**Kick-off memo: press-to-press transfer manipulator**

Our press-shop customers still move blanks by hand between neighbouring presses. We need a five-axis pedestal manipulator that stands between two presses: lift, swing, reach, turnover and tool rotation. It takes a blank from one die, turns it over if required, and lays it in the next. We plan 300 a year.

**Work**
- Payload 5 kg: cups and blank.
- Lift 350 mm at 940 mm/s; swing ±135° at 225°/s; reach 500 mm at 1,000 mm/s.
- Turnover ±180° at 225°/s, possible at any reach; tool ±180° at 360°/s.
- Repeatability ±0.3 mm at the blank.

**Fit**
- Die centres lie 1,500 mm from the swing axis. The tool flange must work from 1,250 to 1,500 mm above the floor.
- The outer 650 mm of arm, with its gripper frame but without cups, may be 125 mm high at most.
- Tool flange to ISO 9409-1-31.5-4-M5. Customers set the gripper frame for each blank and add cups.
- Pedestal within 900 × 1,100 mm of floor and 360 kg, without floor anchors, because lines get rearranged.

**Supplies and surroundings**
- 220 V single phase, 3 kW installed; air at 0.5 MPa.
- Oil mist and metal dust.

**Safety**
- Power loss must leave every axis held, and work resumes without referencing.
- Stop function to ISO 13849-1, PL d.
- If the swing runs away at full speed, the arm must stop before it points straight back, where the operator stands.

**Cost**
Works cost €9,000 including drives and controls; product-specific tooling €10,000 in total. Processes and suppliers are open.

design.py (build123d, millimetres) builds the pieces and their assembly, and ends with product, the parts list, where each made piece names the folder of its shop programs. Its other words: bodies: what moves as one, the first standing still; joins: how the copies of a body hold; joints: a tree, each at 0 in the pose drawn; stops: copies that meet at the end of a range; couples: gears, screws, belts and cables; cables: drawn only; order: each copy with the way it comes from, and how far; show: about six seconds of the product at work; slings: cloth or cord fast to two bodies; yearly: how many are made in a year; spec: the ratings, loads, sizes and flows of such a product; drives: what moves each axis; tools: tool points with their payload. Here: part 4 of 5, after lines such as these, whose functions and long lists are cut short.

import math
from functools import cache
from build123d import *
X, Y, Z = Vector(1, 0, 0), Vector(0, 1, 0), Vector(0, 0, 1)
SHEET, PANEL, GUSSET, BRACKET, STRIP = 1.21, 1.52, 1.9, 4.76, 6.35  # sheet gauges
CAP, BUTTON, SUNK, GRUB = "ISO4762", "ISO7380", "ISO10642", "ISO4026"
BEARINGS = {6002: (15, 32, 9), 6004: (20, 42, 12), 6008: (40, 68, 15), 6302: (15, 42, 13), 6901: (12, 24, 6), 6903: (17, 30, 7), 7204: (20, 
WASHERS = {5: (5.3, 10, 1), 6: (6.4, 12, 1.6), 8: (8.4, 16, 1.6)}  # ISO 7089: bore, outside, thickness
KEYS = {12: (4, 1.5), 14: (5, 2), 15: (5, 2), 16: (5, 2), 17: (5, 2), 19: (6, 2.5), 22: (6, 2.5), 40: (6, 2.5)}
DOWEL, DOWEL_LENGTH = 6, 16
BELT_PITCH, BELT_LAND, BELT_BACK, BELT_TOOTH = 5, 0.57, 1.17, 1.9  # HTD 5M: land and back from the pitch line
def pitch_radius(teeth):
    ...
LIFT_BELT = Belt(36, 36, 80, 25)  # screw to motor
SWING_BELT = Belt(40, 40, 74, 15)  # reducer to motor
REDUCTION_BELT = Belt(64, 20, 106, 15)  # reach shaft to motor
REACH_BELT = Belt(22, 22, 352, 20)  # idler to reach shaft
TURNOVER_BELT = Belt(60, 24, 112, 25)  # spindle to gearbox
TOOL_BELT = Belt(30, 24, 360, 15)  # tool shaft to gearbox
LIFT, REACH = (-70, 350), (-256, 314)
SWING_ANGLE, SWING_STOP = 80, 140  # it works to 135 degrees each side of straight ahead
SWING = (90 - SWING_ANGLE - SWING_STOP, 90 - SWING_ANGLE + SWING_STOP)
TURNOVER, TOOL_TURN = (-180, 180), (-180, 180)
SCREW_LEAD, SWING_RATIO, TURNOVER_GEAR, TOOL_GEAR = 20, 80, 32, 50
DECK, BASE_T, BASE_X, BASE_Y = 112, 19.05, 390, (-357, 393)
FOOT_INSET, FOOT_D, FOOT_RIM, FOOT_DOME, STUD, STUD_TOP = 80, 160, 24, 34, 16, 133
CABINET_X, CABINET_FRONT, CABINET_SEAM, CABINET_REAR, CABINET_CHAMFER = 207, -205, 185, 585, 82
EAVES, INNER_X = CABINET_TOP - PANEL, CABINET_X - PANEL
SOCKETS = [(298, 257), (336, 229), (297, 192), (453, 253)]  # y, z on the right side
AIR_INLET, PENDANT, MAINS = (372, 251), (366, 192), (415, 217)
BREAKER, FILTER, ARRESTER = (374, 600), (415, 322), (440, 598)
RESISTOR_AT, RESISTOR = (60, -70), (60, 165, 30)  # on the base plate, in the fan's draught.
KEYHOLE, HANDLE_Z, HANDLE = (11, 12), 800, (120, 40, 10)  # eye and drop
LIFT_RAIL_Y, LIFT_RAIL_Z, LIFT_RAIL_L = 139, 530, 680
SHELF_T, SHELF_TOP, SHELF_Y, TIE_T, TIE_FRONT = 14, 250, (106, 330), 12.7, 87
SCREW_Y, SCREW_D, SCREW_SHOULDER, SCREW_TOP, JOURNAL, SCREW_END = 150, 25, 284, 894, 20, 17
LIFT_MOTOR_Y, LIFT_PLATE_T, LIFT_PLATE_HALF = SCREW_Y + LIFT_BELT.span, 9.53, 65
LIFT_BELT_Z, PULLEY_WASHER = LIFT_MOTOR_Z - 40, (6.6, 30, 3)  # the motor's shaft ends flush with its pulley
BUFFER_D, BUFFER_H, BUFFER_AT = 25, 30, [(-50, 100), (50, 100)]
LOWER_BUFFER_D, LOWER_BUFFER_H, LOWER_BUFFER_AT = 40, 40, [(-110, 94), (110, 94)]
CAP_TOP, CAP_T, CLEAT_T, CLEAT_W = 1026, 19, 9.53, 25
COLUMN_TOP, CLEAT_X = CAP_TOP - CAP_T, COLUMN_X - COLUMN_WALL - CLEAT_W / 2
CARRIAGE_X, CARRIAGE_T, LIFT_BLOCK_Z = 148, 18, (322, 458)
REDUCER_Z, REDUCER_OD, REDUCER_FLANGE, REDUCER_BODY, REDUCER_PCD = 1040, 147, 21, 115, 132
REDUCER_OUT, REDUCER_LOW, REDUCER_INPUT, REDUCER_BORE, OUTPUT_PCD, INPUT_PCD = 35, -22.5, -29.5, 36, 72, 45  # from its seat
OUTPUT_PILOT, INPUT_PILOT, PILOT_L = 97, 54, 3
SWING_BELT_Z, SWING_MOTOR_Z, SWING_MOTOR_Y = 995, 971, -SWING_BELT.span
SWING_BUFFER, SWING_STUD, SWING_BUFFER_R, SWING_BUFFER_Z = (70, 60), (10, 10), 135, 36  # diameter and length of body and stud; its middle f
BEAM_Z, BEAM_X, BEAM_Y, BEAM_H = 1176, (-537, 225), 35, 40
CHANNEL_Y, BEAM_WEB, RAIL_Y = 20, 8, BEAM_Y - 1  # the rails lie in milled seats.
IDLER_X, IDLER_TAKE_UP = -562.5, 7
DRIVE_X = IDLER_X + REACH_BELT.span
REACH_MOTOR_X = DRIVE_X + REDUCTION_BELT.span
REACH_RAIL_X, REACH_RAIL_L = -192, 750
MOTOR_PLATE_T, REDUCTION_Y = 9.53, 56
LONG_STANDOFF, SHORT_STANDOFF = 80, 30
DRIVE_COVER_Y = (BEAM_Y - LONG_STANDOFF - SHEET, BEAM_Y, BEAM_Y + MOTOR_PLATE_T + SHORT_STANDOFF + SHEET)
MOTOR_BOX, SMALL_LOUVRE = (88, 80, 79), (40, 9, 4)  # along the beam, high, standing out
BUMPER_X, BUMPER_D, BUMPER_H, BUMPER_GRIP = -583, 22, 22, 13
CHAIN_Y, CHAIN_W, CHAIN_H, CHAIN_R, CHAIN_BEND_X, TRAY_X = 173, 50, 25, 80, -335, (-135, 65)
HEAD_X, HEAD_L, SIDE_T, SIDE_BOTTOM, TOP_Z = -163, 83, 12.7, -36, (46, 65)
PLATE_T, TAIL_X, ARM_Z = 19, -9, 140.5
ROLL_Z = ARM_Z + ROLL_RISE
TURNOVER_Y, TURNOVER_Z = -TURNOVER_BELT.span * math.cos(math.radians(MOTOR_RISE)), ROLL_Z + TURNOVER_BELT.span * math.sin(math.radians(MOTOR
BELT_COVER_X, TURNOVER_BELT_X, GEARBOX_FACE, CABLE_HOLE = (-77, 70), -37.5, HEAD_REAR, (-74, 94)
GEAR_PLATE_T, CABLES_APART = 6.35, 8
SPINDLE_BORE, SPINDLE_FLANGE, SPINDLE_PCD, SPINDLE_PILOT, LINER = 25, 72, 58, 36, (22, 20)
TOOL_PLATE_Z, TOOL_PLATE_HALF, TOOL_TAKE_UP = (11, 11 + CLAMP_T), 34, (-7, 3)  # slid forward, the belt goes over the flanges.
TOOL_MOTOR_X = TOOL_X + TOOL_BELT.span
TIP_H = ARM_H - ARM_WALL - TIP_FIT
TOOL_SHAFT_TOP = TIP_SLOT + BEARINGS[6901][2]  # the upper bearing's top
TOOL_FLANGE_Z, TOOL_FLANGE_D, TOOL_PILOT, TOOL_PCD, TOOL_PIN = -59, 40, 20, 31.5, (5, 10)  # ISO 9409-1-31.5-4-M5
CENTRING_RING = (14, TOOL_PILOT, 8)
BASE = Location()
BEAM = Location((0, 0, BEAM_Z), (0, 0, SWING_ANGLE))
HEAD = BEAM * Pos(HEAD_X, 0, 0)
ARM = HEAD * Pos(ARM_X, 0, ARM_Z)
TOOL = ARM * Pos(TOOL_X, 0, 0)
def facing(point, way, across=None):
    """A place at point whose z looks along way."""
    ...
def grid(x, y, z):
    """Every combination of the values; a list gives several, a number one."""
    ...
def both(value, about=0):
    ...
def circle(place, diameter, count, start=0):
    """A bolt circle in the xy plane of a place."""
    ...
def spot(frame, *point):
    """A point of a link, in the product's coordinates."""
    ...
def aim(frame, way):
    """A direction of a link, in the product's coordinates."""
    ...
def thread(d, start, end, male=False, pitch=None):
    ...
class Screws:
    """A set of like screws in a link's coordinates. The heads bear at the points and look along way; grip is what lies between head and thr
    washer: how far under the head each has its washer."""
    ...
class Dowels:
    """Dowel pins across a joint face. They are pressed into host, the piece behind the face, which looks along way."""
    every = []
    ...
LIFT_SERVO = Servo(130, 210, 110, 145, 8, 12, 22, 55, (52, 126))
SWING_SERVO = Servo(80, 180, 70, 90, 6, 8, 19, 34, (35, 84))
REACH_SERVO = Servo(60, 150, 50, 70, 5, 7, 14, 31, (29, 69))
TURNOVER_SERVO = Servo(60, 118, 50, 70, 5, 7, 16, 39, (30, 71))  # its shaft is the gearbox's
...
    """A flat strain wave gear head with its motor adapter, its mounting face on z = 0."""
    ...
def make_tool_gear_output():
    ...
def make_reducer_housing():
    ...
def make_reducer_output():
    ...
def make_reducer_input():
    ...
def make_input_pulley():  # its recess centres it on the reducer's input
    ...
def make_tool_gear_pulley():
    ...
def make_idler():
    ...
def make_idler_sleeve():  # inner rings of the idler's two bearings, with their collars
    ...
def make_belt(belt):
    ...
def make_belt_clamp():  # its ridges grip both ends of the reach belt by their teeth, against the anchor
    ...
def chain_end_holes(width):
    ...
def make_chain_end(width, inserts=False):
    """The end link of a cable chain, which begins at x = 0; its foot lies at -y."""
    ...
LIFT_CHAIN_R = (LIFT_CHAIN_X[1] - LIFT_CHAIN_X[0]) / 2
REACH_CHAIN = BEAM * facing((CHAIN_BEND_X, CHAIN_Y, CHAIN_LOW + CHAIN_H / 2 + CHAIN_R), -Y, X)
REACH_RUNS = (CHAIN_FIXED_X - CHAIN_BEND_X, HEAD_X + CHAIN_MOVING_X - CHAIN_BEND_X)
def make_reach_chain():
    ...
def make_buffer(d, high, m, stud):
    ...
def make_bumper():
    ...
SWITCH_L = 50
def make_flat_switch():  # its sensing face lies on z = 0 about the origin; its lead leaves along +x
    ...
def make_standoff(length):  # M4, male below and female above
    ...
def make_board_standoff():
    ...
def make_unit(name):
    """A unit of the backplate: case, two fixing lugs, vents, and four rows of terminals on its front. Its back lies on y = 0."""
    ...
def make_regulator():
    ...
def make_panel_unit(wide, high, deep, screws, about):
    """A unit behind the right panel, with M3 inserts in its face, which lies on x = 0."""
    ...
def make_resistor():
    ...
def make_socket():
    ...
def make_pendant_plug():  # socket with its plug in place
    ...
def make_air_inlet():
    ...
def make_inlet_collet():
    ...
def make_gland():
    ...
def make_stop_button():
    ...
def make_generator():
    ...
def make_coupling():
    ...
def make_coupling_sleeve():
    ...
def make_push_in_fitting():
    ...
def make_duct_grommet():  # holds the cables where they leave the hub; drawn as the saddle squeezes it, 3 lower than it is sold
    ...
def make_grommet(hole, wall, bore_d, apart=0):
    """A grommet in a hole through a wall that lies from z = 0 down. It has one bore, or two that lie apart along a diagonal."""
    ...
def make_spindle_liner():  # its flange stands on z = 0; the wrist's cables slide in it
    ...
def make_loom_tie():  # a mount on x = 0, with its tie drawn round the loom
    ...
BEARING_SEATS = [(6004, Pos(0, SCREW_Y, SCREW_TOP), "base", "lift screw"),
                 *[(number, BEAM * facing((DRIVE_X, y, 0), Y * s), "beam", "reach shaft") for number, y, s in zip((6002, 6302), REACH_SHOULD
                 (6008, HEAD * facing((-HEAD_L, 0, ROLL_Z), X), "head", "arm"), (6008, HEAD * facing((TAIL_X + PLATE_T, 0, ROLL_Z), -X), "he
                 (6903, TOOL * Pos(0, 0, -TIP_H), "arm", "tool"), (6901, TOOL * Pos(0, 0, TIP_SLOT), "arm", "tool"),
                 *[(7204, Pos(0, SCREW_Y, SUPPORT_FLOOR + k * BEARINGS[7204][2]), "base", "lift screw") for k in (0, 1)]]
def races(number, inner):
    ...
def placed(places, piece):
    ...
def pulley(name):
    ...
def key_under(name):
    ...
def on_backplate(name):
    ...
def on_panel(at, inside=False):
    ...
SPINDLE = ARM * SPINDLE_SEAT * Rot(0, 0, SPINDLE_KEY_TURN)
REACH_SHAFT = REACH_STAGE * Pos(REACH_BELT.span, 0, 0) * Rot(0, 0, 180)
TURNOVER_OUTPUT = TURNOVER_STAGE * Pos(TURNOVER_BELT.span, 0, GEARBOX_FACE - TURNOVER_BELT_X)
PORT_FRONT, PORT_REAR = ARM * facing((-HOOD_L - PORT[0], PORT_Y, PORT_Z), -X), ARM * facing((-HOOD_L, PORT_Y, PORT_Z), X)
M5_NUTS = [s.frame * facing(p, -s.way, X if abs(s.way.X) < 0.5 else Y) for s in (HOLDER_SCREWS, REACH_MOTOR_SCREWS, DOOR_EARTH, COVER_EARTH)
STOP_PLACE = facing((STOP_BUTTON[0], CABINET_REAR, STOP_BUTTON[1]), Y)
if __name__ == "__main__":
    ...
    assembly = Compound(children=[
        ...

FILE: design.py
        on_backplate("Contactor") * make_unit("Contactor"),  # Contactor-1
        on_backplate("Terminal strip") * make_unit("Terminal strip"),  # Terminal strip-1
        on_backplate("Air regulator") * make_regulator(),  # Air regulator-1
        *placed([BOARD_PLACE * Pos(p - Z * BOARD_STANDOFF) for p in BOARD_HOLES], make_board_standoff()),  # Board standoff
        BOARD_PLACE * make_interface_board(),  # Interface board-1
        Pos(INNER_X, *BREAKER) * make_panel_unit(36, 80, 66, BREAKER_SCREWS, BREAKER),  # Main breaker-1
        Pos(INNER_X, *FILTER) * make_panel_unit(126, 50, 40, FILTER_SCREWS, FILTER),  # Mains filter-1
        Pos(INNER_X, *ARRESTER) * make_panel_unit(84, 68, 20, ARRESTER_SCREWS, ARRESTER),  # Surge arrester-1
        Pos(*RESISTOR_AT, DECK) * make_resistor(),  # Brake resistor-1
        *placed([on_panel(at) for at in SOCKETS], make_socket()),  # Signal socket
        on_panel(PENDANT) * make_pendant_plug(),  # Pendant connector-1
        on_panel(AIR_INLET) * make_air_inlet(),  # Air inlet-1
        on_panel(AIR_INLET) * Pos(0, 0, 14) * make_inlet_collet(),  # Air inlet collet-1
        *placed([on_panel(at, True) for at in (*SOCKETS, PENDANT, AIR_INLET)], make_nut(16, 19, 2.5)),  # Lock nut M16
        on_panel(MAINS) * make_gland(),  # Mains gland-1
        on_panel(MAINS, True) * make_nut(20, 24, 3),  # Lock nut M20-1
        STOP_PLACE * make_stop_button(),  # Stop button-1
        STOP_PLACE * Pos(0, 0, -PANEL - 3) * make_nut(22, 26, 3),  # Lock nut M22-1

        BASE * make_lift_carriage(),  # Lift carriage-1
        BASE * make_nut_bracket(),  # Nut bracket-1
        BASE * make_column(),  # Column-1
        BASE * make_column_hatch(),  # Column hatch-1
        *placed([Pos(x, 0, COLUMN_TOP) for x in both(CLEAT_X)], make_column_cleat()),  # Column cleat
        LOOM_TIE * make_loom_tie(),  # Loom tie-1
        BASE * make_column_cap(),  # Column cap-1
        SWING_STOP_AT * make_swing_stop(),  # Swing stop-1
        *placed([SWING_STOP_AT * place for place in POST_FLANKS], make_buffer(*SWING_BUFFER, *SWING_STUD)),  # Swing buffer
        *placed(SWING_SWITCHES, make_flat_switch()),  # Swing overtravel switch
        Pos(0, 0, CAP_TOP) * make_swing_spacer(),  # Swing spacer-1
        Pos(0, 0, REDUCER_Z) * make_reducer_housing(),  # Swing reducer housing-1
        Location((0, 0, REDUCER_Z), (0, 0, SWING_ANGLE)) * make_reducer_output(),  # Swing reducer output-1
        Pos(0, 0, REDUCER_Z) * make_reducer_input(),  # Swing reducer input-1
        Pos(0, 0, SWING_BELT_Z) * make_input_pulley(),  # Swing input pulley-1
        BASE * make_swing_motor_bracket(),  # Swing motor bracket-1
        SWING_MOTOR * make_servo(SWING_SERVO),  # Swing motor-1
        SWING_MOTOR_AT * make_rotor(SWING_SERVO),  # Swing rotor-1
        pulley("Swing motor pulley"),  # Swing motor pulley-1
        SWING_STAGE * make_belt(SWING_BELT),  # Swing belt-1

        BEAM * make_swing_hub(),  # Swing hub-1
        BEAM * SWING_LUG_AT * make_swing_lug(),  # Swing lug-1
        BEAM * make_cable_tube(),  # Cable tube-1
        BEAM * make_duct_grommet(),  # Duct grommet-1
        BEAM * make_saddle(),  # Saddle-1
        BEAM * make_beam(),  # Beam-1
        BEAM * make_idler_block(),  # Idler block-1
        REACH_STAGE * make_idler_axle(),  # Idler axle-1
        REACH_STAGE * make_idler(),  # Idler pulley-1
        REACH_STAGE * make_idler_sleeve(),  # Idler inner rings-1
        BEAM * make_drive_block(),  # Drive block-1
        REACH_SHAFT * make_reach_shaft(),  # Reach shaft-1
        pulley("Reach pulley"),  # Reach pulley-1
        pulley("Reduction pulley"),  # Reduction pulley-1
        REACH_STAGE * make_belt(REACH_BELT),  # Reach belt-1
        BEAM * make_reach_motor_plate(),  # Reach motor plate-1
        REACH_MOTOR * make_servo(REACH_SERVO),  # Reach motor-1
        BEAM * REACH_MOTOR_AT * make_rotor(REACH_SERVO),  # Reach rotor-1
        pulley("Reach motor pulley"),  # Reach motor pulley-1
        REDUCTION_STAGE * make_belt(REDUCTION_BELT),  # Reduction belt-1
        *placed([BEAM * facing((REACH_RAIL_X, RAIL_Y * s, 0), Y * s, X) for s in SIDES], make_rail(REACH_RAIL)),  # Reach rail
        *placed([BEAM * facing((BUMPER_X, BEAM_Y * s, 0), Y * s) for s in SIDES], make_bumper()),  # Front bumper
        *placed([BEAM * place for place in DOGS], make_switch_dog()),  # Switch dog
        *placed([BEAM * facing((x, BEAM_Y, z), -Y) for x, z in NEAR_STANDOFFS], make_standoff(LONG_STANDOFF)),  # Long standoff
        *placed([BEAM * facing((x, BEAM_Y + MOTOR_PLATE_T, z), Y) for x, z in FAR_STANDOFFS], make_standoff(SHORT_STANDOFF)),  # Short standoff
        *placed([BEAM * facing(p, Y) for p in SPACER_SCREWS.at(SHEET)], make_ring(6.4, 12, SPACER_SCREWS.grip - SHEET)),  # Cover spacer
        BEAM * make_near_drive_cover(),  # Near drive cover-1
        BEAM * make_far_drive_cover(),  # Far drive cover-1
        BEAM * Pos(REACH_MOTOR_X, DRIVE_COVER_Y[0] - MOTOR_BOX[2], 0) * make_motor_box(),  # Motor box-1
        BEAM * make_chain_tray(),  # Chain tray-1
        REACH_CHAIN * make_reach_chain(),  # Reach chain-1
        *placed([REACH_CHAIN * Pos(run, CHAIN_R * s, 0) for run, s in zip(REACH_RUNS, SIDES)], make_chain_end(CHAIN_W)),  # Reach chain end

        *placed(REACH_BLOCKS, make_guide_block(REACH_RAIL)),  # Reach block
        *placed([place * NIPPLE_AT for place in REACH_BLOCKS], make_grease_nipple()),  # Grease nipple
        *placed([HEAD * Rot(0, 0, turn) for turn in (180, 0)], make_carriage_side()),  # Carriage side
        HEAD * make_carriage_top(),  # Carriage top-1
        HEAD * make_belt_anchor(),  # Belt anchor-1
        HEAD * make_belt_clamp(),  # Belt clamp-1
        HEAD * make_head_plate(),  # Head plate-1
        HEAD * make_tail_plate(),  # Tail plate-1
        HEAD * GEAR_PLATE_AT * make_gear_plate(),  # Gear plate-1
        TURNOVER_MOTOR * make_servo(TURNOVER_SERVO, True),  # Turnover motor-1
        TURNOVER_MOTOR * facing((0, 0, -TURNOVER_SERVO.length), -Z) * make_encoder_cap(),  # Turnover encoder cap-1
        HEAD * TURNOVER_GEAR_AT * make_gearbox(TURNOVER_SERVO, TURNOVER_GEARBOX),  # Turnover gearbox-1
        TURNOVER_OUTPUT * make_gear_output(TURNOVER_SERVO, TURNOVER_GEARBOX),  # Turnover gear output-1
        pulley("Turnover gear pulley"),  # Turnover gear pulley-1
        TURNOVER_STAGE * make_belt(TURNOVER_BELT),  # Turnover belt-1
        HEAD * make_belt_cover(),  # Belt cover-1
        HEAD * make_belt_cover_end(),  # Belt cover end-1
        HEAD * make_entry_panel(),  # Entry panel-1
        HEAD * facing(COVER_HOLE, Y) * make_grommet(40, SHEET, 30),  # Cover grommet-1
        HEAD * facing((-HEAD_L, *CABLE_HOLE), -X, Y) * make_grommet(30, PLATE_T, 6.5, CABLES_APART),  # Plate grommet-1
        HEAD * make_chain_bracket(),  # Chain bracket-1

        SPINDLE * make_spindle(),  # Spindle-1
        *placed([SPINDLE * facing((0, 0, z), Z * s) for z, s in zip((-PILOT_L, SPINDLE_THREAD[1]), SIDES)], make_spindle_liner()),  # Spindle liner
        SPINDLE * Pos(0, 0, on_spindle(FRONT_SPACER[0])) * make_front_spacer(),  # Front spacer-1
        SPINDLE * Pos(0, 0, on_spindle(REAR_SPACER[0])) * make_rear_spacer(),  # Rear spacer-1
        SPINDLE * Pos(0, 0, on_spindle(TAIL_X + PLATE_T)) * make_slotted_nut(40, 58, 9),  # Spindle nut-1
        pulley("Spindle pulley"),  # Spindle pulley-1
        ARM * make_roll_plate(),  # Roll plate-1
        ARM * make_arm_cradle(),  # Arm cradle-1
        ARM * make_arm_tube(),  # Arm tube-1
        ARM * make_nut_plate(),  # Nut plate-1
        ARM * make_arm_clamp(),  # Arm clamp-1
        ARM * make_tool_motor_plate(),  # Tool motor plate-1
        TOOL_MOTOR * make_servo(TOOL_SERVO, True),  # Tool motor-1
        ARM * TOOL_GEAR_AT * make_tool_gearbox(),  # Tool gearbox-1
        ARM * TOOL_GEAR_AT * make_tool_gear_output(),  # Tool gear output-1
        TOOL_STAGE * Pos(TOOL_BELT.span, 0, 0) * make_tool_gear_pulley(),  # Tool gear pulley-1
        TOOL_STAGE * make_belt(TOOL_BELT),  # Tool belt-1
        ARM * GENERATOR_AT * make_generator(),  # Vacuum generator-1
        ARM * make_hood(),  # Hood-1
        ARM * make_hood_front(),  # Hood front-1
        ARM * make_hood_back(),  # Hood back-1
        ARM * make_port_block(),  # Port block-1
        PORT_FRONT * make_coupling(),  # Vacuum coupling-1
        PORT_FRONT * Pos(0, 0, 32) * make_coupling_sleeve(),  # Vacuum coupling sleeve-1
        PORT_REAR * make_push_in_fitting(),  # Push-in fitting-1
        ARM * make_tip_block(),  # Tip block-1
        ARM * make_tip_guard(),  # Tip guard-1

        TOOL * make_tool_shaft(),  # Tool shaft-1
        pulley("Tool pulley"),  # Tool pulley-1
        TOOL * Pos(0, 0, TOOL_BELT.wide / 2) * make_upper_spacer(),  # Upper spacer-1
        TOOL * Pos(0, 0, BEARINGS[6903][2] - TIP_H) * make_lower_spacer(),  # Lower spacer-1
        TOOL * Pos(0, 0, TOOL_SHAFT_TOP) * make_ring(5.3, 15, 1.2),  # End washer-1
        TOOL * make_spine(),  # Spine-1
        TOOL * Pos(0, 0, TOOL_FLANGE_Z - CENTRING_RING[2] / 2) * make_ring(*CENTRING_RING),  # Centring ring-1
        TOOL * Pos(FLANGE_PIN_AT - Z * TOOL_PIN[1] / 2) * make_dowel(*TOOL_PIN),  # Flange pin-1
        TOOL * make_spider_plate(),  # Spider plate-1
        *placed([TOOL * place for place in BAR_PLACES], make_spider_bar()),  # Spider bar
        TOOL * HOLDER * make_cup_holder(),  # Cup holder-1

        *placed(M5_NUTS, make_nut(5, 8, 4.7)),  # Nut M5
        *washers(5),  # Washer M5
        *washers(6),  # Washer M6
        *washers(8),  # Washer M8
        key_under("Spindle pulley") * make_key(6, 20),  # Key 6x6x20-1
        *placed([key_under(name) for name in ("Screw pulley", "Reduction pulley", "Reach pulley")], make_key(5, 16)),  # Key 5x5x16
        key_under("Tool pulley") * make_key(4, 18),  # Key 4x4x18-1
        *races(6004, False),  # Bearing 6004 outer ring
        *races(6004, True),  # Bearing 6004 inner ring
        *races(6002, False),  # Bearing 6002 outer ring
        *races(6002, True),  # Bearing 6002 inner ring
        *races(6302, False),  # Bearing 6302 outer ring
        *races(6302, True),  # Bearing 6302 inner ring
        *races(6008, False),  # Bearing 6008 outer ring
        *races(6008, True),  # Bearing 6008 inner ring
        *races(6903, False),  # Bearing 6903 outer ring
        *races(6903, True),  # Bearing 6903 inner ring
        *races(6901, False),  # Bearing 6901 outer ring
        *races(6901, True),  # Bearing 6901 inner ring
        *races(7204, False),  # Bearing 7204 outer ring
        *races(7204, True),  # Bearing 7204 inner ring
        *placed([pins.frame * facing(p - pins.way * DOWEL_LENGTH / 2, pins.way) for pins in Dowels.every for p in pins.points], make_dowel(DOWEL, DOWEL_LENGTH)),  # Dowel
        *screws(CAP, 4, 8),  # Cap screw M4x8
        *screws(CAP, 4, 10),  # Cap screw M4x10
        *screws(CAP, 4, 12),  # Cap screw M4x12
        *screws(CAP, 4, 25),  # Cap screw M4x25
        *screws(CAP, 4, 30),  # Cap screw M4x30
        *screws(CAP, 4, 35),  # Cap screw M4x35
        *screws(CAP, 4, 45),  # Cap screw M4x45
        *screws(CAP, 5, 6),  # Cap screw M5x6
        *screws(CAP, 5, 8),  # Cap screw M5x8
        *screws(CAP, 5, 10),  # Cap screw M5x10
        *screws(CAP, 5, 12),  # Cap screw M5x12
        *screws(CAP, 5, 16),  # Cap screw M5x16
        *screws(CAP, 5, 20),  # Cap screw M5x20
        *screws(CAP, 5, 25),  # Cap screw M5x25
        *screws(CAP, 5, 45),  # Cap screw M5x45
        *screws(CAP, 6, 10),  # Cap screw M6x10
        *screws(CAP, 6, 12),  # Cap screw M6x12
        *screws(CAP, 6, 16),  # Cap screw M6x16
        *screws(CAP, 6, 20),  # Cap screw M6x20
        *screws(CAP, 6, 25),  # Cap screw M6x25
        *screws(CAP, 6, 50),  # Cap screw M6x50
        *screws(CAP, 6, 70),  # Cap screw M6x70
        *screws(CAP, 6, 80),  # Cap screw M6x80
        *screws(CAP, 8, 16),  # Cap screw M8x16
        *screws(CAP, 8, 20),  # Cap screw M8x20
        *screws(CAP, 8, 25),  # Cap screw M8x25
        *screws(CAP, 8, 40),  # Cap screw M8x40
        *screws(CAP, 8, 120),  # Cap screw M8x120
        *screws(CAP, 12, 35),  # Cap screw M12x35
        *screws(BUTTON, 3, 6),  # Button screw M3x6
        *screws(BUTTON, 4, 6),  # Button screw M4x6
        *screws(BUTTON, 4, 8),  # Button screw M4x8
        *screws(BUTTON, 4, 10),  # Button screw M4x10
        *screws(BUTTON, 4, 12),  # Button screw M4x12
        *screws(BUTTON, 5, 8),  # Button screw M5x8
        *screws(BUTTON, 5, 10),  # Button screw M5x10
        *screws(SUNK, 3, 6),  # Countersunk screw M3x6
        *screws(SUNK, 3, 12),  # Countersunk screw M3x12
        *screws(GRUB, 4, 4),  # Set screw M4x4
    ])

# ================================================================ the product
def made(name, material, finish, **more):
    return {name: {"folder": name.lower().replace(" ", "_"), "material": material, "finish": finish, **more}}


def bought(name, sold_as, material, finish, grams, threads=(), **more):
    return {name: {"bought": sold_as, "material": material, "finish": finish, "grams": grams, **({"threads": list(threads)} if threads else {}), **more}}


def tapped(m, points, way, depth, pitch=None):
    """Threads of a bought piece, in a face that looks along way."""
    return [thread(m, p, Vector(p) - way * depth, pitch=pitch) for p in points]


def along_z(d, start, end, male=False, pitch=None):
    return [thread(d, (0, 0, start), (0, 0, end), male, pitch)]


def copies(name, count=1):
    return [f"{name}-{k + 1}" for k in range(count)]


def each(*names):
    return [f"{name}-1" for name in names]


STEEL, SHEET_STEEL, SHAFT_STEEL, ALUMINIUM, PROFILE = "mild steel S235", "steel DC01", "steel C45", "aluminium 6061-T6", "aluminium 6063-T6"
WHITE, COLUMN_WHITE, ORANGE, GREY, DARK = "#dcdfd9 paint", "#dddbe0 paint", "#e2681a paint", "#64626a paint", "#2f2f34 paint"
BRIGHT, BLACKENED, ZINC = "aluminium", "blackened steel", "zinc steel"
LIFT_SERVO_NAME = "AC servo motor 130, 220 V 1.5 kW, 4.8 N m, 3000 rpm, with 24 V spring brake 12 N m and 17-bit absolute encoder"
SWING_SERVO_NAME = "AC servo motor 80, 220 V 750 W, 2.4 N m, 3000 rpm, with 24 V spring brake 3.2 N m and 17-bit absolute encoder"
REACH_SERVO_NAME = "AC servo motor 60, 220 V 400 W, 1.27 N m, 3000 rpm, with 24 V spring brake 1.5 N m and 17-bit absolute encoder"
TURNOVER_NAME = f"AC servo motor 60, 220 V 200 W, with 24 V spring brake, 17-bit absolute encoder and planetary gearbox {TURNOVER_GEAR} to 1 on taper roller bearings, 1.5 kN radial"
TOOL_NAME = f"flat AC servo motor 60, 220 V 100 W, 5000 rpm, with 24 V spring brake, 17-bit absolute encoder and strain wave gearbox 17, {TOOL_GEAR} to 1, 16 N m, on a crossed roller bearing of 5 kN"
REDUCER_NAME = f"strain wave reducer, hollow unit 32, {SWING_RATIO} to 1, 118 N m, bore 36, with crossed roller bearing and seals"
SCREW_NAME = f"ball screw and nut {SCREW_D} x {SCREW_LEAD}, ends machined"
SPINDLE_BEARING, THRUST_BEARING = "ball bearing 6008-2RS, 40 x 68 x 15", "angular contact ball bearing 7204-2RS, 20 x 47 x 14, for pairing"
FOOT_NAME, IDLER_NAME = "machine mount 160 with rubber sole and M16 levelling stud", f"toothed idler HTD 5M, {REACH_BELT.first} teeth, on two sealed ball bearings"
INLET_NAME, COUPLING_NAME = "bulkhead push-in fitting for 8 mm tube", "quick coupling M10 x 1"
DRIVE_BEARING = "sealed deep groove ball bearing 6302, 15 x 42 x 13"
LIFT_CHAIN_NAME, REACH_CHAIN_NAME = f"cable chain 22 x 83, R{LIFT_CHAIN_R:.0f}, with end links", f"cable chain 22 x 47, R{CHAIN_R}, with end links"
BELTS = {"Lift belt": LIFT_BELT, "Swing belt": SWING_BELT, "Reduction belt": REDUCTION_BELT, "Reach belt": REACH_BELT, "Turnover belt": TURNOVER_BELT, "Tool belt": TOOL_BELT}

PIECES = {
    **made("Base plate", STEEL, GREY), **made("Frame foot", STEEL, GREY), **made("Frame upright", STEEL, GREY), **made("Drive shelf", STEEL, GREY), **made("Frame tie", STEEL, GREY),
    **made("Top bearing cap", ALUMINIUM, BRIGHT), **made("Lift chain bracket", STEEL, ZINC), **made("Lift motor plate", STEEL, BLACKENED), **made("Tension bar", STEEL, BLACKENED),
    **made("Switch holder", ALUMINIUM, BRIGHT),
    **made("Screw bearing housing", SHAFT_STEEL, BLACKENED), **made("Screw bearing cover", STEEL, BLACKENED), **made("Screw collar", STEEL, BLACKENED),
    **made("Front cover", SHEET_STEEL, WHITE), **made("Front roof", SHEET_STEEL, WHITE), **made("Column wiper", "felt", "dark grey felt"),
    **made("Right panel", SHEET_STEEL, WHITE), **made("Left panel", SHEET_STEEL, WHITE), **made("Rear roof", SHEET_STEEL, WHITE), **made("Box floor", SHEET_STEEL, WHITE),
    **made("Rear door", SHEET_STEEL, WHITE), **made("Seam strip", STEEL, WHITE), **made("Cover cleat", ALUMINIUM, BRIGHT),
    **made("Backplate", STEEL, ZINC), **made("Backplate post", ALUMINIUM, BRIGHT), **made("Interface board", "FR4", "green plastic"),
    **made("Lift carriage", STEEL, BLACKENED), **made("Nut bracket", STEEL, BLACKENED), **made("Column", STEEL, COLUMN_WHITE), **made("Column cleat", STEEL, COLUMN_WHITE),
    **made("Column hatch", SHEET_STEEL, COLUMN_WHITE), **made("Swing stop", SHAFT_STEEL, ZINC), **made("Swing lug", SHAFT_STEEL, BLACKENED),
    **made("Column cap", ALUMINIUM, BRIGHT), **made("Swing spacer", ALUMINIUM, BRIGHT), **made("Swing motor bracket", ALUMINIUM, BRIGHT),
    **made("Swing hub", ALUMINIUM, BRIGHT), **made("Cable tube", "acetal (POM)", "white plastic"), **made("Saddle", ALUMINIUM, BRIGHT), **made("Beam", PROFILE, BRIGHT),
    **made("Idler block", ALUMINIUM, DARK), **made("Idler axle", SHAFT_STEEL, BLACKENED), **made("Drive block", ALUMINIUM, DARK), **made("Reach shaft", SHAFT_STEEL, BLACKENED),
    **made("Reach motor plate", ALUMINIUM, BRIGHT), **made("Near drive cover", SHEET_STEEL, ORANGE), **made("Far drive cover", SHEET_STEEL, ORANGE), **made("Motor box", SHEET_STEEL, ORANGE),
    **made("Switch dog", SHEET_STEEL, ZINC), **made("Gear plate", ALUMINIUM, BRIGHT), **made("Entry panel", SHEET_STEEL, ORANGE), **made("Roll plate", ALUMINIUM, BRIGHT),
    **made("Chain tray", SHEET_STEEL, WHITE), **made("Carriage side", ALUMINIUM, BRIGHT), **made("Carriage top", ALUMINIUM, BRIGHT),
    **made("Belt anchor", ALUMINIUM, BRIGHT), **made("Head plate", ALUMINIUM, DARK), **made("Tail plate", ALUMINIUM, BRIGHT),
    **made("Belt cover", SHEET_STEEL, ORANGE), **made("Belt cover end", SHEET_STEEL, ORANGE), **made("Chain bracket", STEEL, ZINC),
    **made("Spindle", SHAFT_STEEL, BLACKENED, threads=along_z(40, *SPINDLE_THREAD, True, 1.5)), **made("Front spacer", ALUMINIUM, BRIGHT), **made("Rear spacer", ALUMINIUM, BRIGHT),
    **made("Arm cradle", ALUMINIUM, DARK), **made("Arm tube", PROFILE, BRIGHT), **made("Nut plate", STEEL, ZINC), **made("Arm clamp", ALUMINIUM, BRIGHT), **made("Tool motor plate", ALUMINIUM, BRIGHT),
    **made("Hood", SHEET_STEEL, ORANGE), **made("Hood front", SHEET_STEEL, ORANGE), **made("Hood back", SHEET_STEEL, ORANGE), **made("Port block", ALUMINIUM, BRIGHT),
    **made("Tip block", ALUMINIUM, BRIGHT), **made("Tip guard", "acetal (POM)", "black plastic"), **made("Tool shaft", SHAFT_STEEL, BLACKENED),
    **made("Upper spacer", ALUMINIUM, BRIGHT), **made("Lower spacer", ALUMINIUM, BRIGHT),
    **made("Spine", ALUMINIUM, BRIGHT), **made("Spider plate", ALUMINIUM, BRIGHT), **made("Spider bar", ALUMINIUM, BRIGHT), **made("Cup holder", ALUMINIUM, BRIGHT),

    **bought("Foot pad", FOOT_NAME, "cast iron", "#d9ae0b paint", 2300), **bought("Foot sole", FOOT_NAME, "rubber", "black rubber", 60),
    **bought("Foot stud", FOOT_NAME, "steel", BLACKENED, 190, along_z(STUD, FOOT_DOME + 8, STUD_TOP - 10, True)),
    **bought("Lift rail", f"profile rail 25, {LIFT_RAIL_L} long", "bearing steel", "ground steel", 2180),
    **bought("Lift block", "profile rail carriage 25, low square, 26.5 kN", "bearing steel", "ground steel", 510, tapped(6, LIFT_RAIL.taps, Z, LIFT_RAIL.deep)),
    **bought("Reach rail", f"profile rail 20, {REACH_RAIL_L} long", "bearing steel", "ground steel", 1660),
    **bought("Reach block", "profile rail carriage 20, flanged, 17.8 kN", "bearing steel", BLACKENED, 400, tapped(6, REACH_RAIL.taps, Z, REACH_RAIL.deep) + tapped(6, [NIPPLE_AT.position], X, 7, 0.75)),
    **bought("Grease nipple", "grease nipple M6 x 0.75", "brass", "nickel", 3, along_z(6, 0, -5, True, 0.75)),
    **bought("Ball screw", SCREW_NAME, "bearing steel", "bright steel", 2400,
             along_z(SCREW_D, SCREW_SHOULDER, SCREW_TOP, True, SCREW_LEAD) + along_z(JOURNAL, SUPPORT_LOW, SUPPORT_LOW + 13, True, 1) + tapped(6, [(0, 0, LIFT_BELT_Z - 14)], -Z, END_THREAD)),
    **bought("Ball nut", SCREW_NAME, "bearing steel", "grey steel", 660, along_z(SCREW_D, -12, 45, False, SCREW_LEAD)),
    **bought("Screw lock nut", "slotted lock nut KM4, M20 x 1", "steel", BLACKENED, 19, along_z(JOURNAL, 0, 6, False, 1)),
    **bought("Duct grommet", "split cable entry grommet 48 x 33 for nine cables of 6 mm", "rubber", "black rubber", 13),
    **bought("Cover grommet", "split rubber grommet for a 40 mm hole, bore 30", "rubber", "black rubber", 5), **bought("Plate grommet", "split rubber grommet sleeve for a 30 mm hole and two cables of 6 mm", "rubber", "black rubber", 19),
    **bought("Loom tie", "cable tie 4.8 on a screw mount with two M4 inserts", "PA6", "black plastic", 6, tapped(4, LOOM_TIE_HOLES, -X, 6)),
    **bought("Spindle liner", f"flanged plastic bush {LINER[0]} x {SPINDLE_BORE} x {LINER[1]}", "acetal (POM)", "grey plastic", 4),
    **bought("Edge strip", "edge protection profile for 5 mm plate, cut to length", "rubber", "black rubber", 14),
    **bought("Lift motor", LIFT_SERVO_NAME, "aluminium", "black paint", 7400), **bought("Lift rotor", LIFT_SERVO_NAME, "steel", "bright steel", 2000, tapped(6, [(0, 0, LIFT_SERVO.reach)], Z, END_THREAD)),
    **bought("Swing motor", SWING_SERVO_NAME, "aluminium", "black paint", 2900), **bought("Swing rotor", SWING_SERVO_NAME, "steel", "bright steel", 600),
    **bought("Reach motor", REACH_SERVO_NAME, "aluminium", "black paint", 1450), **bought("Reach rotor", REACH_SERVO_NAME, "steel", "bright steel", 300),
    **bought("Turnover motor", TURNOVER_NAME, "aluminium", "black paint", 1350), **bought("Turnover encoder cap", TURNOVER_NAME, "aluminium", BRIGHT, 6),
    **bought("Turnover gearbox", TURNOVER_NAME, "steel", BRIGHT, 900, tapped(5, circle(BASE, TURNOVER_GEARBOX[2], 4, 45), Z, 11)), **bought("Turnover gear output", TURNOVER_NAME, "steel", "bright steel", 300),
    **bought("Tool motor", TOOL_NAME, "aluminium", "black paint", 850),
    **bought("Tool gearbox", TOOL_NAME, "steel", BRIGHT, 400, tapped(4, circle(BASE, TOOL_GEARBOX[2], 4, 45), Z, 8)),
    **bought("Tool gear output", TOOL_NAME, "steel", "bright steel", 200, tapped(4, circle(Pos(0, 0, TOOL_OUTPUT_FACE), TOOL_OUTPUT[1], 4, 45), Z, 12)),
    **bought("Swing reducer housing", REDUCER_NAME, "alloy steel", BLACKENED, 3060),
    **bought("Swing reducer output", REDUCER_NAME, "bearing steel", "bright steel", 900, tapped(5, circle(Pos(0, 0, REDUCER_OUT), OUTPUT_PCD, 12), Z, 10)),
    **bought("Swing reducer input", REDUCER_NAME, "alloy steel", "bright steel", 400, tapped(4, circle(Pos(0, 0, REDUCER_INPUT), INPUT_PCD, 6), -Z, 6)),
    **{name: bought(name, f"timing pulley HTD 5M, {teeth} teeth, {belt.width} mm belt, bore {shaft}, keyed, without hub{' or flanges' * (name in UNFLANGED)}",
                    *(("steel", BLACKENED) if belt in (REACH_BELT, TOOL_BELT) else ("aluminium 6061", BRIGHT)),
                    round((0.0246 if belt in (REACH_BELT, TOOL_BELT) else 0.0085) * (pitch_radius(teeth) ** 2 - shaft ** 2 / 4) * belt.wide),
                    [thread(4, (shaft / 2 + KEYS[shaft][1], 0, 0), (pitch_radius(teeth) - 3, 0, 0))] if name in SET_SCREWS else ())[name] for name, (_, teeth, belt, shaft, _) in PULLEYS.items()},
    **bought("Swing input pulley", "timing pulley HTD 5M, 40 teeth, 15 mm belt, without flanges, bore 36, centring recess 54, six bolt holes", "aluminium 6061", BRIGHT, 125),
    **bought("Tool gear pulley", "timing pulley HTD 5M, 24 teeth, 15 mm belt, bore 12, four bolt holes", "steel", BLACKENED, 145),
    **bought("Idler pulley", IDLER_NAME, "aluminium 6061", BRIGHT, 55), **bought("Idler inner rings", IDLER_NAME, "bearing steel", "bright steel", 35),
    # The reach belt is cut from the roll and its two ends meet in the clamp; it is drawn as one loop
    **{name: bought(name, f"timing belt HTD 5M, {'steel' if belt in (REACH_BELT, TURNOVER_BELT, TOOL_BELT) else 'glass'} cord, {belt.width} wide, {belt.teeth * BELT_PITCH} long", "rubber", "black rubber",
                    round(0.017 * belt.teeth * belt.width), flexible=True)[name] for name, belt in BELTS.items()},
    **bought("Belt clamp", "toothed clamping plate for an HTD 5M belt, 20 wide", "aluminium 6061", BRIGHT, 52, tapped(4, BELT_CLAMP_SCREWS.at(BELT_CLAMP_SCREWS.grip), Z, 6)),
    **bought("Lift chain", LIFT_CHAIN_NAME, "PA6", "black plastic", 200, flexible=True), **bought("Lift chain fixed end", LIFT_CHAIN_NAME, "PA6", "black plastic", 8),
    **bought("Lift chain moving end", LIFT_CHAIN_NAME, "PA6", "black plastic", 10, tapped(4, chain_end_holes(LIFT_CHAIN_W), -Y, 6)),
    **bought("Reach chain", REACH_CHAIN_NAME, "PA6", "black plastic", 260, flexible=True), **bought("Reach chain end", REACH_CHAIN_NAME, "PA6", "black plastic", 5),
    **bought("Buffer", f"cellular polyurethane buffer {BUFFER_D} x {BUFFER_H}, 15 J, M6 stud", "rubber", "black rubber", 18, along_z(6, 0, -12, True)),
    **bought("Lower buffer", f"cellular polyurethane buffer {LOWER_BUFFER_D} x {LOWER_BUFFER_H}, 60 J, M8 stud", "rubber", "black rubber", 55, along_z(8, 0, -16, True)),
    **bought("Swing buffer", f"cellular polyurethane buffer {SWING_BUFFER[0]} x {SWING_BUFFER[1]}, 280 J, M{SWING_STUD[0]} stud", "rubber", "#efe8d4 rubber", 170, along_z(SWING_STUD[0], 0, -SWING_STUD[1], True)),
    **bought("Swing overtravel switch", "flat inductive proximity switch 28 x 8 x 5.5, flush, range 2 mm, 24 V PNP, 500 Hz, normally closed", "PBT", "black plastic", 5),
    **bought("Front bumper", "rubber bumper 22 x 22 with steel core, for an M6 screw", "rubber", "black rubber", 12),
    **bought("Overtravel switch", "inductive proximity switch M8, 24 V, normally closed", "brass", "nickel", 15, along_z(8, 0, SWITCH_L - 5, True, 1)),
    **bought("Long standoff", f"hexagon standoff M4 x {LONG_STANDOFF}, male and female", "steel", ZINC, 25, along_z(4, 0, -8, True) + along_z(4, LONG_STANDOFF, LONG_STANDOFF - 8)),
    **bought("Short standoff", f"hexagon standoff M4 x {SHORT_STANDOFF}, male and female", "steel", ZINC, 9, along_z(4, 0, -8, True) + along_z(4, SHORT_STANDOFF, SHORT_STANDOFF - 8)),
    **bought("Board standoff", "hexagon standoff M3 x 10, male and female", "brass", "brass", 2, along_z(3, 0, -5, True) + along_z(3, BOARD_STANDOFF, BOARD_STANDOFF - 6)),
    **bought("Cover spacer", "spacer sleeve 6.4 x 12 x 10", "aluminium", BRIGHT, 2),
    **bought("Fan", "fan 80 x 25, 24 V 3 W", "PBT", "black plastic", 85), **bought("Fan guard", "fan guard 80", "ABS", "black plastic", 12),
    **bought("Earth lug", "ring terminal M5, 2.5 mm2", "copper", "tin", 1.2),
    **bought("Serrated washer", "serrated lock washer DIN6798 A M5", "spring steel", ZINC, 0.3),
    **bought("Door handle", f"bow handle {HANDLE[0]}, M5", "aluminium", BRIGHT, 38, tapped(5, grid(both(HANDLE[0] / 2), 0, 0), -Z, 12)),
    **bought("Lift drive", "servo drive 220 V 1.5 kW, 25 A peak, with safe torque off and encoder battery", "aluminium", "dark grey plastic", 2000),
    **bought("Swing drive", "servo drive 220 V 750 W, 15 A peak, with safe torque off in 8 ms and encoder battery", "aluminium", "dark grey plastic", 1400),
    **bought("Reach drive", "servo drive 220 V 400 W, 9 A peak, with safe torque off and encoder battery", "aluminium", "dark grey plastic", 1000),
    **bought("Turnover drive", "servo drive 220 V 200 W, 5 A peak, with safe torque off and encoder battery", "aluminium", "dark grey plastic", 900),
    **bought("Tool drive", "servo drive 220 V 100 W, 3 A peak, with safe torque off and encoder battery", "aluminium", "dark grey plastic", 900),
    **bought("Controller", "five-axis motion controller with digital inputs and outputs, 24 V 15 W", "steel", "grey paint", 900),
    **bought("Power supply", "enclosed power supply 220 V to 24 V 120 W, 5 A", "aluminium", BRIGHT, 600),
    **bought("Safety relay", "two-channel safety relay 24 V, four inputs and feedback, with instant and delayed force-guided contacts", "PA6", "yellow plastic", 350),
    **bought("Contactor", "contactor 25 A, coil 24 V, with mirror contact", "PA6", "grey plastic", 400),
    **bought("Terminal strip", "terminal strip 32 A with earth bar", "PA6", "grey plastic", 200),
    **bought("Air regulator", "filter regulator 0.5 MPa with push-in ports", "aluminium", "grey paint", 220),
    **bought("Main breaker", "two-pole circuit breaker and main switch 250 V 20 A", "PA6", "black plastic", 220, tapped(3, [p - Vector(CABINET_X, *BREAKER) for p in BREAKER_SCREWS.points], X, 6)),
    **bought("Mains filter", "mains filter 250 V 20 A", "steel", ZINC, 450, tapped(3, [p - Vector(CABINET_X, *FILTER) for p in FILTER_SCREWS.points], X, 6)),
    **bought("Surge arrester", "mains surge arrester 275 V 10 kA", "PA6", "grey plastic", 150, tapped(3, [p - Vector(CABINET_X, *ARRESTER) for p in ARRESTER_SCREWS.points], X, 6)),
    **bought("Brake resistor", "braking resistor 40 ohm 200 W with thermal switch", "aluminium", BRIGHT, 520),
    **bought("Signal socket", "circular socket 16, 4 poles", "PA6", "black plastic", 10, along_z(16, 0, -18, True, 1)),
    **bought("Pendant connector", "circular connector 16, 16 poles, with its plug", "zinc", "nickel", 45, along_z(16, 0, -18, True, 1)),
    **bought("Air inlet", INLET_NAME, "brass", "brass", 35, along_z(16, 0, -14, True, 1)), **bought("Air inlet collet", INLET_NAME, "acetal (POM)", "blue plastic", 1),
    **bought("Mains gland", "cable gland M20 x 1.5", "PA6", "black plastic", 12, along_z(20, 0, -9, True, 1.5)),
    **bought("Stop button", "mushroom emergency stop switch for a 22 mm hole, two NC contacts, 24 V", "PA6", "red plastic", 60, along_z(22, 0, -12, True, 1)),
    **bought("Lock nut M8", "hex lock nut M8x1", "brass", "nickel", 3, along_z(8, 0, 4, False, 1)), "Jam nut": {"bought": f"ISO4035 M{STUD}", "finish": BLACKENED},
    **bought("Lock nut M16", "hex lock nut M16x1", "brass", "nickel", 3, along_z(16, 0, 2.5, False, 1)),
    **bought("Lock nut M20", "hex lock nut M20x1.5", "PA6", "black plastic", 2, along_z(20, 0, 3, False, 1.5)),
    **bought("Lock nut M22", "hex lock nut M22x1", "brass", "nickel", 5, along_z(22, 0, 3, False, 1)),
    **bought("Spindle nut", "slotted lock nut KM8, M40 x 1.5", "steel", BLACKENED, 85, along_z(40, 0, 9, False, 1.5)),
    **bought("Vacuum generator", "vacuum ejector with 24 V valve, blow-off and vacuum switch", "aluminium", "grey plastic", 140),
    **bought("Vacuum coupling", COUPLING_NAME, "brass", "brass", 30, along_z(10, 0, -8, True, 1)), **bought("Vacuum coupling sleeve", COUPLING_NAME, "acetal (POM)", "#5a6278 plastic", 2),
    **bought("Push-in fitting", "push-in fitting M10 x 1 for 6 mm tube", "brass", "nickel", 12, along_z(10, 0, -8, True, 1)),
    **{f"Key {w}x{w}x{l}": bought("Key", f"parallel key DIN6885 A {w} x {w} x {l}", SHAFT_STEEL, "bright steel", round(0.007 * w * w * l, 1))["Key"] for w, l in ((6, 20), (5, 16), (4, 18))},
    **bought("End washer", "large washer ISO7093 M5", "steel", ZINC, 1.5),
    **bought("Pulley washer", "shaft end washer 6.6 x 30 x 3", "steel", BLACKENED, 16),
    **bought("Centring ring", "centring sleeve 14 x 20 x 8, ground", "steel", "bright steel", 10), "Flange pin": {"bought": f"ISO2338 {TOOL_PIN[0]}x{TOOL_PIN[1]}"},
    **{f"Bearing {n} {ring} ring": {"bought": f"BEARING {n}"} for n in BEARINGS if n not in (6008, 6302, 7204) for ring in ("outer", "inner")},
    **bought("Bearing 6008 outer ring", SPINDLE_BEARING, "bearing steel", "bright steel", 135), **bought("Bearing 6008 inner ring", SPINDLE_BEARING, "bearing steel", "bright steel", 60),
    **bought("Bearing 6302 outer ring", DRIVE_BEARING, "bearing steel", "bright steel", 60), **bought("Bearing 6302 inner ring", DRIVE_BEARING, "bearing steel", "bright steel", 22),
    **bought("Bearing 7204 outer ring", THRUST_BEARING, "bearing steel", "bright steel", 75), **bought("Bearing 7204 inner ring", THRUST_BEARING, "bearing steel", "bright steel", 35),
    "Clinch nut": {"bought": "CLINCH M5"}, "Nut M4": {"bought": "ISO4032 M4"}, "Nut M5": {"bought": "ISO4032 M5"}, "Dowel": {"bought": f"ISO2338 {DOWEL}x{DOWEL_LENGTH}"},
    **{f"Washer M{m}": {"bought": f"ISO7089 M{m}"} for m in WASHERS},
    # Screws and lock nuts of the drives and links are set with medium threadlocker, which no join names
    **{s.piece: {"bought": s.size, "finish": BLACKENED} for s in Screws.every},
}

BODIES = {
    "base": ["Base plate-1"],
    "column": each("Lift carriage", "Nut bracket", "Ball nut", "Column", "Column hatch", "Column cap", "Swing stop", "Swing spacer", "Swing reducer housing", "Swing motor bracket", "Swing motor", "Swing belt",
                   "Lift chain moving end", "Loom tie")
    + copies("Lift block", 4) + copies("Column cleat", 2) + copies("Swing buffer", 2) + copies("Swing overtravel switch", 2),
    "beam": each("Swing reducer output", "Swing hub", "Swing lug", "Cable tube", "Duct grommet", "Saddle", "Beam", "Idler block", "Idler axle", "Idler inner rings", "Drive block", "Reach belt", "Reach motor plate",
                 "Reach motor", "Reduction belt", "Near drive cover", "Far drive cover", "Motor box", "Chain tray", "Reach chain", "Reach chain end") + copies("Buffer", 4)[2:] + copies("Nut M5", 6)[2:]
    + copies("Reach rail", 2) + copies("Front bumper", 2) + copies("Switch dog", 2) + copies("Long standoff", 3) + copies("Short standoff", 3) + copies("Cover spacer", 2),
    "head": each("Carriage top", "Belt anchor", "Belt clamp", "Head plate", "Tail plate", "Gear plate", "Turnover motor", "Turnover encoder cap", "Turnover gearbox", "Turnover belt", "Belt cover", "Belt cover end",
                 "Entry panel", "Chain bracket", "Cover grommet", "Plate grommet")
    + copies("Reach block", 4) + copies("Grease nipple", 4) + copies("Carriage side", 2) + ["Overtravel switch-3", "Lock nut M8-3", "Reach chain end-2"],
    "arm": each("Spindle", "Key 6x6x20", "Front spacer", "Rear spacer", "Spindle nut", "Roll plate", "Arm cradle", "Arm tube", "Nut plate", "Arm clamp", "Tool motor plate", "Tool motor", "Tool gearbox", "Tool belt",
                "Vacuum generator", "Hood", "Hood front", "Hood back", "Port block", "Vacuum coupling", "Vacuum coupling sleeve", "Push-in fitting", "Tip block", "Tip guard") + copies("Spindle liner", 2),
    "tool": each("Tool shaft", "Key 4x4x18", "Upper spacer", "Lower spacer", "End washer", "Spine", "Centring ring", "Flange pin", "Spider plate", "Cup holder") + copies("Spider bar", 4) + copies("Nut M5", 2),
    "lift screw": each("Ball screw", "Screw collar", "Screw lock nut", "Key 5x5x16", "Pulley washer"), "lift rotor": ["Lift rotor-1", "Pulley washer-2"],
    "swing input": each("Swing reducer input", "Swing input pulley"), "swing rotor": each("Swing rotor"),
    "reach shaft": each("Reach shaft") + copies("Key 5x5x16", 3)[1:], "reach idler": each("Idler pulley"), "reach rotor": each("Reach rotor"),
    "turnover output": each("Turnover gear output"), "tool output": each("Tool gear output", "Tool gear pulley"),
}
for name, (*_, body) in PULLEYS.items():
    BODIES[body] += each(name)
for fasteners in Screws.every + Dowels.every:
    BODIES[fasteners.link] += fasteners.names
for fasteners in Screws.every:
    BODIES[fasteners.link] += fasteners.washers
RINGS = []  # outer and inner ring of each bearing
for k, (number, _, outer, inner) in enumerate(BEARING_SEATS):
    RINGS.append([f"Bearing {number} {ring} ring-{sum(seat[0] == number for seat in BEARING_SEATS[:k + 1])}" for ring in ("outer", "inner")])
    BODIES[outer].append(RINGS[k][0])
    BODIES[inner].append(RINGS[k][1])
# What each bearing's rings are pressed into and onto; the other inner rings slide on and are clamped by a nut or screw, and the lift screw's top bearing floats in its cap
SEATED_IN = [(None, "Ball screw"), *[("Drive block", "Reach shaft")] * 2, ("Head plate",), ("Tail plate",), *[("Tip block",)] * 2, *[("Screw bearing housing",)] * 2]

JOINS = [
    *[[upright, other, "weld"] for upright in copies("Frame upright", 2) for other in each("Frame foot", "Drive shelf", "Frame tie")],
    *[[cleat, "Column-1", "weld"] for cleat in copies("Column cleat", 2)],
    *[[panel, other, "weld"] for panel, strip in zip(each("Left panel", "Right panel"), copies("Seam strip", 2)) for other in ("Rear roof-1", "Box floor-1", strip)],
    *[[*each(*pair), "weld"] for pair in (("Front cover", "Front roof"), ("Near drive cover", "Motor box"), ("Belt cover", "Belt cover end"), ("Hood", "Hood front"), ("Hood", "Hood back"))],
    ["Column wiper-1", "Front roof-1", "glue"], ["Cable tube-1", "Swing hub-1", "snap"], ["Duct grommet-1", "Swing hub-1", "press"], ["Plate grommet-1", "Head plate-1", "press"],
    ["Air inlet collet-1", "Air inlet-1", "press"],  # it comes caught in its fitting
    *[["Lift chain-1", end, "snap"] for end in each("Lift chain fixed end", "Lift chain moving end")], *[["Reach chain-1", end, "snap"] for end in copies("Reach chain end", 2)],
    # The clinch nuts are pressed in until the sheet flows into their groove
    *[[nut, panel, "press"] for nut, panel in zip(copies("Clinch nut", 6), ["Left panel-1"] * 3 + ["Right panel-1"] * 3)],
    *[[ring, f"{seat}-1", "press"] for rings, seats in zip(RINGS, SEATED_IN) for ring, seat in zip(rings, seats) if seat],
    *[[pin, pins.host, "press"] for pins in Dowels.every for pin in pins.names], *[[pin, "Spine-1", "press"] for pin in each("Flange pin", "Centring ring")],
    *[[liner, "Spindle-1", "press"] for liner in copies("Spindle liner", 2)],
]


def joint(name, kind, on, moves, frame, at, axis, limits=None, **more):
    return {"name": name, "type": kind, "on": on, "moves": moves, "at": spot(frame, *at), "axis": aim(frame, axis), **({"range": limits} if limits else {}), **more}


JOINTS = [
    joint("lift", "slide", "base", "column", BASE, (0, LIFT_RAIL_Y - LIFT_RAIL.height, sum(LIFT_BLOCK_Z) / 2), Z, LIFT),
    joint("swing", "hinge", "column", "beam", BASE, (0, 0, REDUCER_Z + 18), Z, SWING),
    joint("reach", "slide", "beam", "head", HEAD, (0, 0, 0), -X, REACH),
    joint("turnover", "hinge", "head", "arm", HEAD, (TURNOVER_BELT_X, 0, ROLL_Z), X, TURNOVER),
    joint("tool turn", "hinge", "arm", "tool", TOOL, (0, 0, 0), Z, TOOL_TURN),
    joint("lift screw", "hinge", "base", "lift screw", BASE, (0, SCREW_Y, SHELF_TOP + 20), Z),
    joint("lift rotor", "hinge", "base", "lift rotor", BASE, (0, LIFT_MOTOR_Y, SHELF_TOP + 40), Z),
    joint("swing input", "hinge", "column", "swing input", BASE, (0, 0, REDUCER_Z), Z),
    joint("swing rotor", "hinge", "column", "swing rotor", BASE, (0, SWING_MOTOR_Y, SWING_MOTOR_Z - 30), Z),
    joint("reach shaft", "hinge", "beam", "reach shaft", BEAM, (DRIVE_X, 0, 0), Y),
    joint("reach idler", "hinge", "beam", "reach idler", BEAM, (IDLER_X, 0, 0), Y),
    joint("reach rotor", "hinge", "beam", "reach rotor", BEAM, (REACH_MOTOR_X, 0, 0), Y),
    joint("turnover output", "hinge", "head", "turnover output", HEAD, (GEARBOX_FACE - 30, TURNOVER_Y, TURNOVER_Z), X),
    joint("tool output", "hinge", "arm", "tool output", ARM, (TOOL_MOTOR_X, 0, TOOL_PLATE_Z[1] + 8), Z),
]


def belted(follows, drive, follower, driver, belt, ratio=None):
    return {"follows": follows, "drive": drive, "ratio": ratio or BELTS[belt].first / BELTS[belt].second, "between": each(follower, driver), "belt": f"{belt}-1"}


COUPLES = [
    {"follows": "lift screw", "drive": "lift", "ratio": -360 / SCREW_LEAD, "between": each("Ball screw", "Ball nut"), "unit": True},
    belted("lift rotor", "lift screw", "Lift motor pulley", "Screw pulley", "Lift belt"),
    {"follows": "swing input", "drive": "swing", "ratio": -SWING_RATIO, "between": each("Swing reducer input", "Swing reducer output"), "unit": True},
    belted("swing rotor", "swing input", "Swing motor pulley", "Swing input pulley", "Swing belt"),
    belted("reach shaft", "reach", "Reach pulley", "Belt clamp", "Reach belt", -360 / (REACH_BELT.second * BELT_PITCH)),  # the belt's ends are clamped to the carriage
    belted("reach idler", "reach shaft", "Idler pulley", "Reach pulley", "Reach belt"),
    belted("reach rotor", "reach shaft", "Reach motor pulley", "Reduction pulley", "Reduction belt"),
    belted("turnover output", "turnover", "Turnover gear pulley", "Spindle pulley", "Turnover belt"),
    belted("tool output", "tool turn", "Tool gear pulley", "Tool pulley", "Tool belt"),
]


def put(names, way=None, travel=60, frame=BASE, **more):
    names = [name if name[0] == "@" or name.rpartition("-")[2].isdigit() else f"{name}-1" for name in ([names] if isinstance(names, str) else names)]
    return {"put": names, **({"from": aim(frame, way), "travel": travel} if way else {}), **more}


def led_in(names, frame, *moves):
    """A piece that comes in by several straight moves, given from its place outward."""
    return put(names, path=[aim(frame, move) for move in moves])


def tighten(*sets):
    """Screws, each set after the washers under its heads."""
    return [put(names, s.way, s.length + 12, s.frame) for s in sets for names in ([s.washers] if s.washer == 0 else []) + [s.names]]


def press(pins, travel=DOWEL_LENGTH):
    return put(pins.names, pins.way, travel, pins.frame)


def fit_pulley(name, way, travel, frame=BASE):
    screw = SET_SCREWS[name]
    return [put(name, way, travel, frame), put(screw.names, X, pitch_radius(PULLEYS[name][1]), screw.frame)]


def wind(belt):  # an endless belt is laid in its flanged pulley and slid onto the plain one while the motor is slid in
    return put(belt, in_place="wound")


def group(name, *steps):
    return {"group": name, "steps": list(steps)}


ORDER = [
    put("Base plate"), *[step for pad, sole, stud, nut in zip(*(copies(name, 4) for name in ("Foot pad", "Foot sole", "Foot stud", "Jam nut")))
                         for step in (group(stud, put([pad, sole, stud]), put(nut, Z, 50)), put(f"@{stud}", -Z, 60))],
    group("frame", put("Frame foot"), put(copies("Frame upright", 2), Z), put("Drive shelf", Y, 200), put("Frame tie", Z)),
    put("@frame", Z), *tighten(FRAME_BOLTS), put(copies("Cover cleat", 2), Z), *tighten(CLEAT_SCREWS), put("Earth lug-1", Z), put("Brake resistor", Z), *tighten(EARTH_SCREW, RESISTOR_SCREWS),
    put(copies("Lift rail", 2), -Y), *tighten(LIFT_RAIL_SCREWS),
    put(["Lift block-1", "Lift block-3"], Z, 630), put(["Lift block-2", "Lift block-4"], Z, 490),
    group("lift screw", put(["Ball screw", "Ball nut"]), put("Nut bracket", Z, 520), *tighten(NUT_SCREWS),
          group("fixed bearing", put("Screw bearing housing"), put(RINGS[7], Z, 40), put(RINGS[8], Z, 30)),
          put("Screw bearing cover", -Z, 100), put("@fixed bearing", -Z, 100), put("Screw collar", -Z, 70), put("Screw lock nut", -Z, 55)),
    led_in("@lift screw", BASE, Z * 60, -Y * 140), led_in(SUPPORT_SCREWS.names[:2], BASE, Z * 62, Y * 200), led_in(SUPPORT_SCREWS.names[2:], BASE, Z * 62, -Y * 160), put(RINGS[0], Z), put("Top bearing cap", Z),
    put("Key 5x5x16-1", -Y, 15), *fit_pulley("Screw pulley", -Z, 35), put("Pulley washer-1", -Z, 15), *tighten(SCREW_END_SCREW),
    put(copies("Lower buffer", 2), Z, 25), put(copies("Buffer", 2), -Z, 20), put(copies("Switch holder", 2), -Z, 20), *tighten(*SWITCH_HOLDER_SCREWS),
    put(copies("Overtravel switch", 2), Y, 40), put(copies("Lock nut M8", 2), Y, 30),
    group("lift carriage", put("Lift carriage"), press(COLUMN_PINS)), put("@lift carriage", -Y), *tighten(LIFT_BLOCK_SCREWS, NUT_BRACKET_SCREWS),
    *tighten(TOP_CAP_SCREWS),  # the top bearing finds its place with the carriage run up
    group("column", put("Column"), put(copies("Column cleat", 2), Z), *map(press, CAP_PINS)), put("@column", -Y), led_in("Loom tie", BASE, X * 40, Z * 420), *tighten(LOOM_TIE_SCREWS, COLUMN_SCREWS),
    group("lift motor", put("Lift motor plate"), put(["Lift motor", "Lift rotor"], Z, 70), put(LIFT_MOTOR_SCREWS.names, Z, 230), *fit_pulley("Lift motor pulley", -Z, 35),
          put("Pulley washer-2", -Z, 15), *tighten(MOTOR_END_SCREW)),
    led_in("@lift motor", BASE, Z * 60, Y * 220), wind("Lift belt"), put("Tension bar", Y, 20), *tighten(TENSION_BAR_SCREWS, LIFT_JACK_SCREWS, LIFT_PLATE_SCREWS),
    put("Lift chain bracket", -X), *tighten(LIFT_BRACKET_SCREWS), put("Lift chain fixed end", -X), put("Lift chain moving end", -Z),
    *tighten(LIFT_CHAIN_SCREWS, COLUMN_CHAIN_SCREWS), put("Lift chain", -Z, 30),
    group("swing drive", put("Column cap"), put(copies("Swing overtravel switch", 2), Z, 15), *tighten(SWING_SWITCH_SCREWS),
          put("Swing spacer", Z), put(["Swing reducer housing", "Swing reducer output", "Swing reducer input"], Z), *tighten(REDUCER_SCREWS),
          put("Swing input pulley", -Z), *tighten(INPUT_SCREWS),
          group("swing motor", put("Swing motor bracket"), put(["Swing motor", "Swing rotor"], -Z), *tighten(SWING_MOTOR_SCREWS), *fit_pulley("Swing motor pulley", Z, 40)),
          put("@swing motor", -Z), wind("Swing belt"), *tighten(SWING_BRACKET_SCREWS)),
    put("@swing drive", Z, 260), *tighten(CAP_SCREWS), put("Column hatch", -X, 20), *tighten(HATCH_SCREWS),
    group("swing stop", put("Swing stop"), *[put(name, Z, 15, SWING_STOP_AT * place) for name, place in zip(copies("Swing buffer", 2), POST_FLANKS)]), put("@swing stop", Z), *tighten(STOP_POST_SCREWS),
    group("hub", put("Swing hub"), press(OUTPUT_PIN), put("Cable tube", Z, 170), put("Swing lug", -Z, 25), *tighten(LUG_SCREWS)),  # dowel and tube go in on the bench press
    put("@hub", Z, 130), *tighten(HUB_SCREWS), put("Duct grommet", Z, 40), press(HUB_PINS),

    group("slide", put("Beam"), press(SADDLE_PINS), press(IDLER_PINS), press(DRIVE_PINS),
          group("idler end", put("Idler block"), group("idler", put(["Idler pulley", "Idler inner rings"]), put("Idler axle", Y, 50, BEAM)), put("@idler", X, 70, BEAM), *tighten(TENSION_SCREWS)),
          group("drive end", put("Drive block"), put(RINGS[1], Y, 70, BEAM), put("Reach pulley", -X, 75, BEAM),
                group("reach shaft", put("Reach shaft"), put("Key 5x5x16-3", -X, 20, BEAM)), put("@reach shaft", Y, 90, BEAM), put(SET_SCREWS["Reach pulley"].names, -X, 45, BEAM),
                put(RINGS[2], Y, 50, BEAM)),
          put("@idler end", -X, 40, BEAM), put("@drive end", X, 40, BEAM), *tighten(IDLER_BLOCK_SCREWS, DRIVE_BLOCK_SCREWS),
          put("Belt clamp", Z, 40), put("Reach belt", in_place="threaded"), put("Belt anchor", Z, 40), *tighten(BELT_CLAMP_SCREWS),
          put("Reach rail-1", -Y, 30, BEAM), put("Reach rail-2", Y, 30, BEAM), *tighten(*REACH_RAIL_SCREWS), put(copies("Reach block", 4), -X, 540, BEAM),
          put(copies("Grease nipple", 4)[::2], -X, 15, BEAM), put(copies("Grease nipple", 4)[1::2], X, 15, BEAM),
          put("Front bumper-1", -Y, 30, BEAM), put("Front bumper-2", Y, 30, BEAM), *tighten(*BUMPER_SCREWS),
          put("Buffer-3", X, 20, BEAM), put("Buffer-4", -X, 20, BEAM), put(copies("Switch dog", 2), Z, 20), *tighten(DOG_SCREWS),
          put("Reach motor plate", Y, 50, BEAM), *tighten(MOTOR_PLATE_SCREWS), put(["Reach motor", "Reach rotor"], -Y, 50, BEAM), *tighten(REACH_MOTOR_SCREWS), put(copies("Nut M5", 6)[2:], Y, 15, BEAM),
          put("Key 5x5x16-2", -X, 15, BEAM), *fit_pulley("Reduction pulley", Y, 35, BEAM), *fit_pulley("Reach motor pulley", Y, 35, BEAM), wind("Reduction belt"),
          put(copies("Long standoff", 3), -Y, 90, BEAM), put(copies("Short standoff", 3), Y, 20, BEAM), put("Saddle", -Z, 30), *tighten(BEAM_SCREWS)),
    put("@slide", Z), *tighten(SADDLE_SCREWS),
    put("Carriage side-1", -Y, 30, BEAM), put("Carriage side-2", Y, 30, BEAM), *tighten(*SIDE_BLOCK_SCREWS),
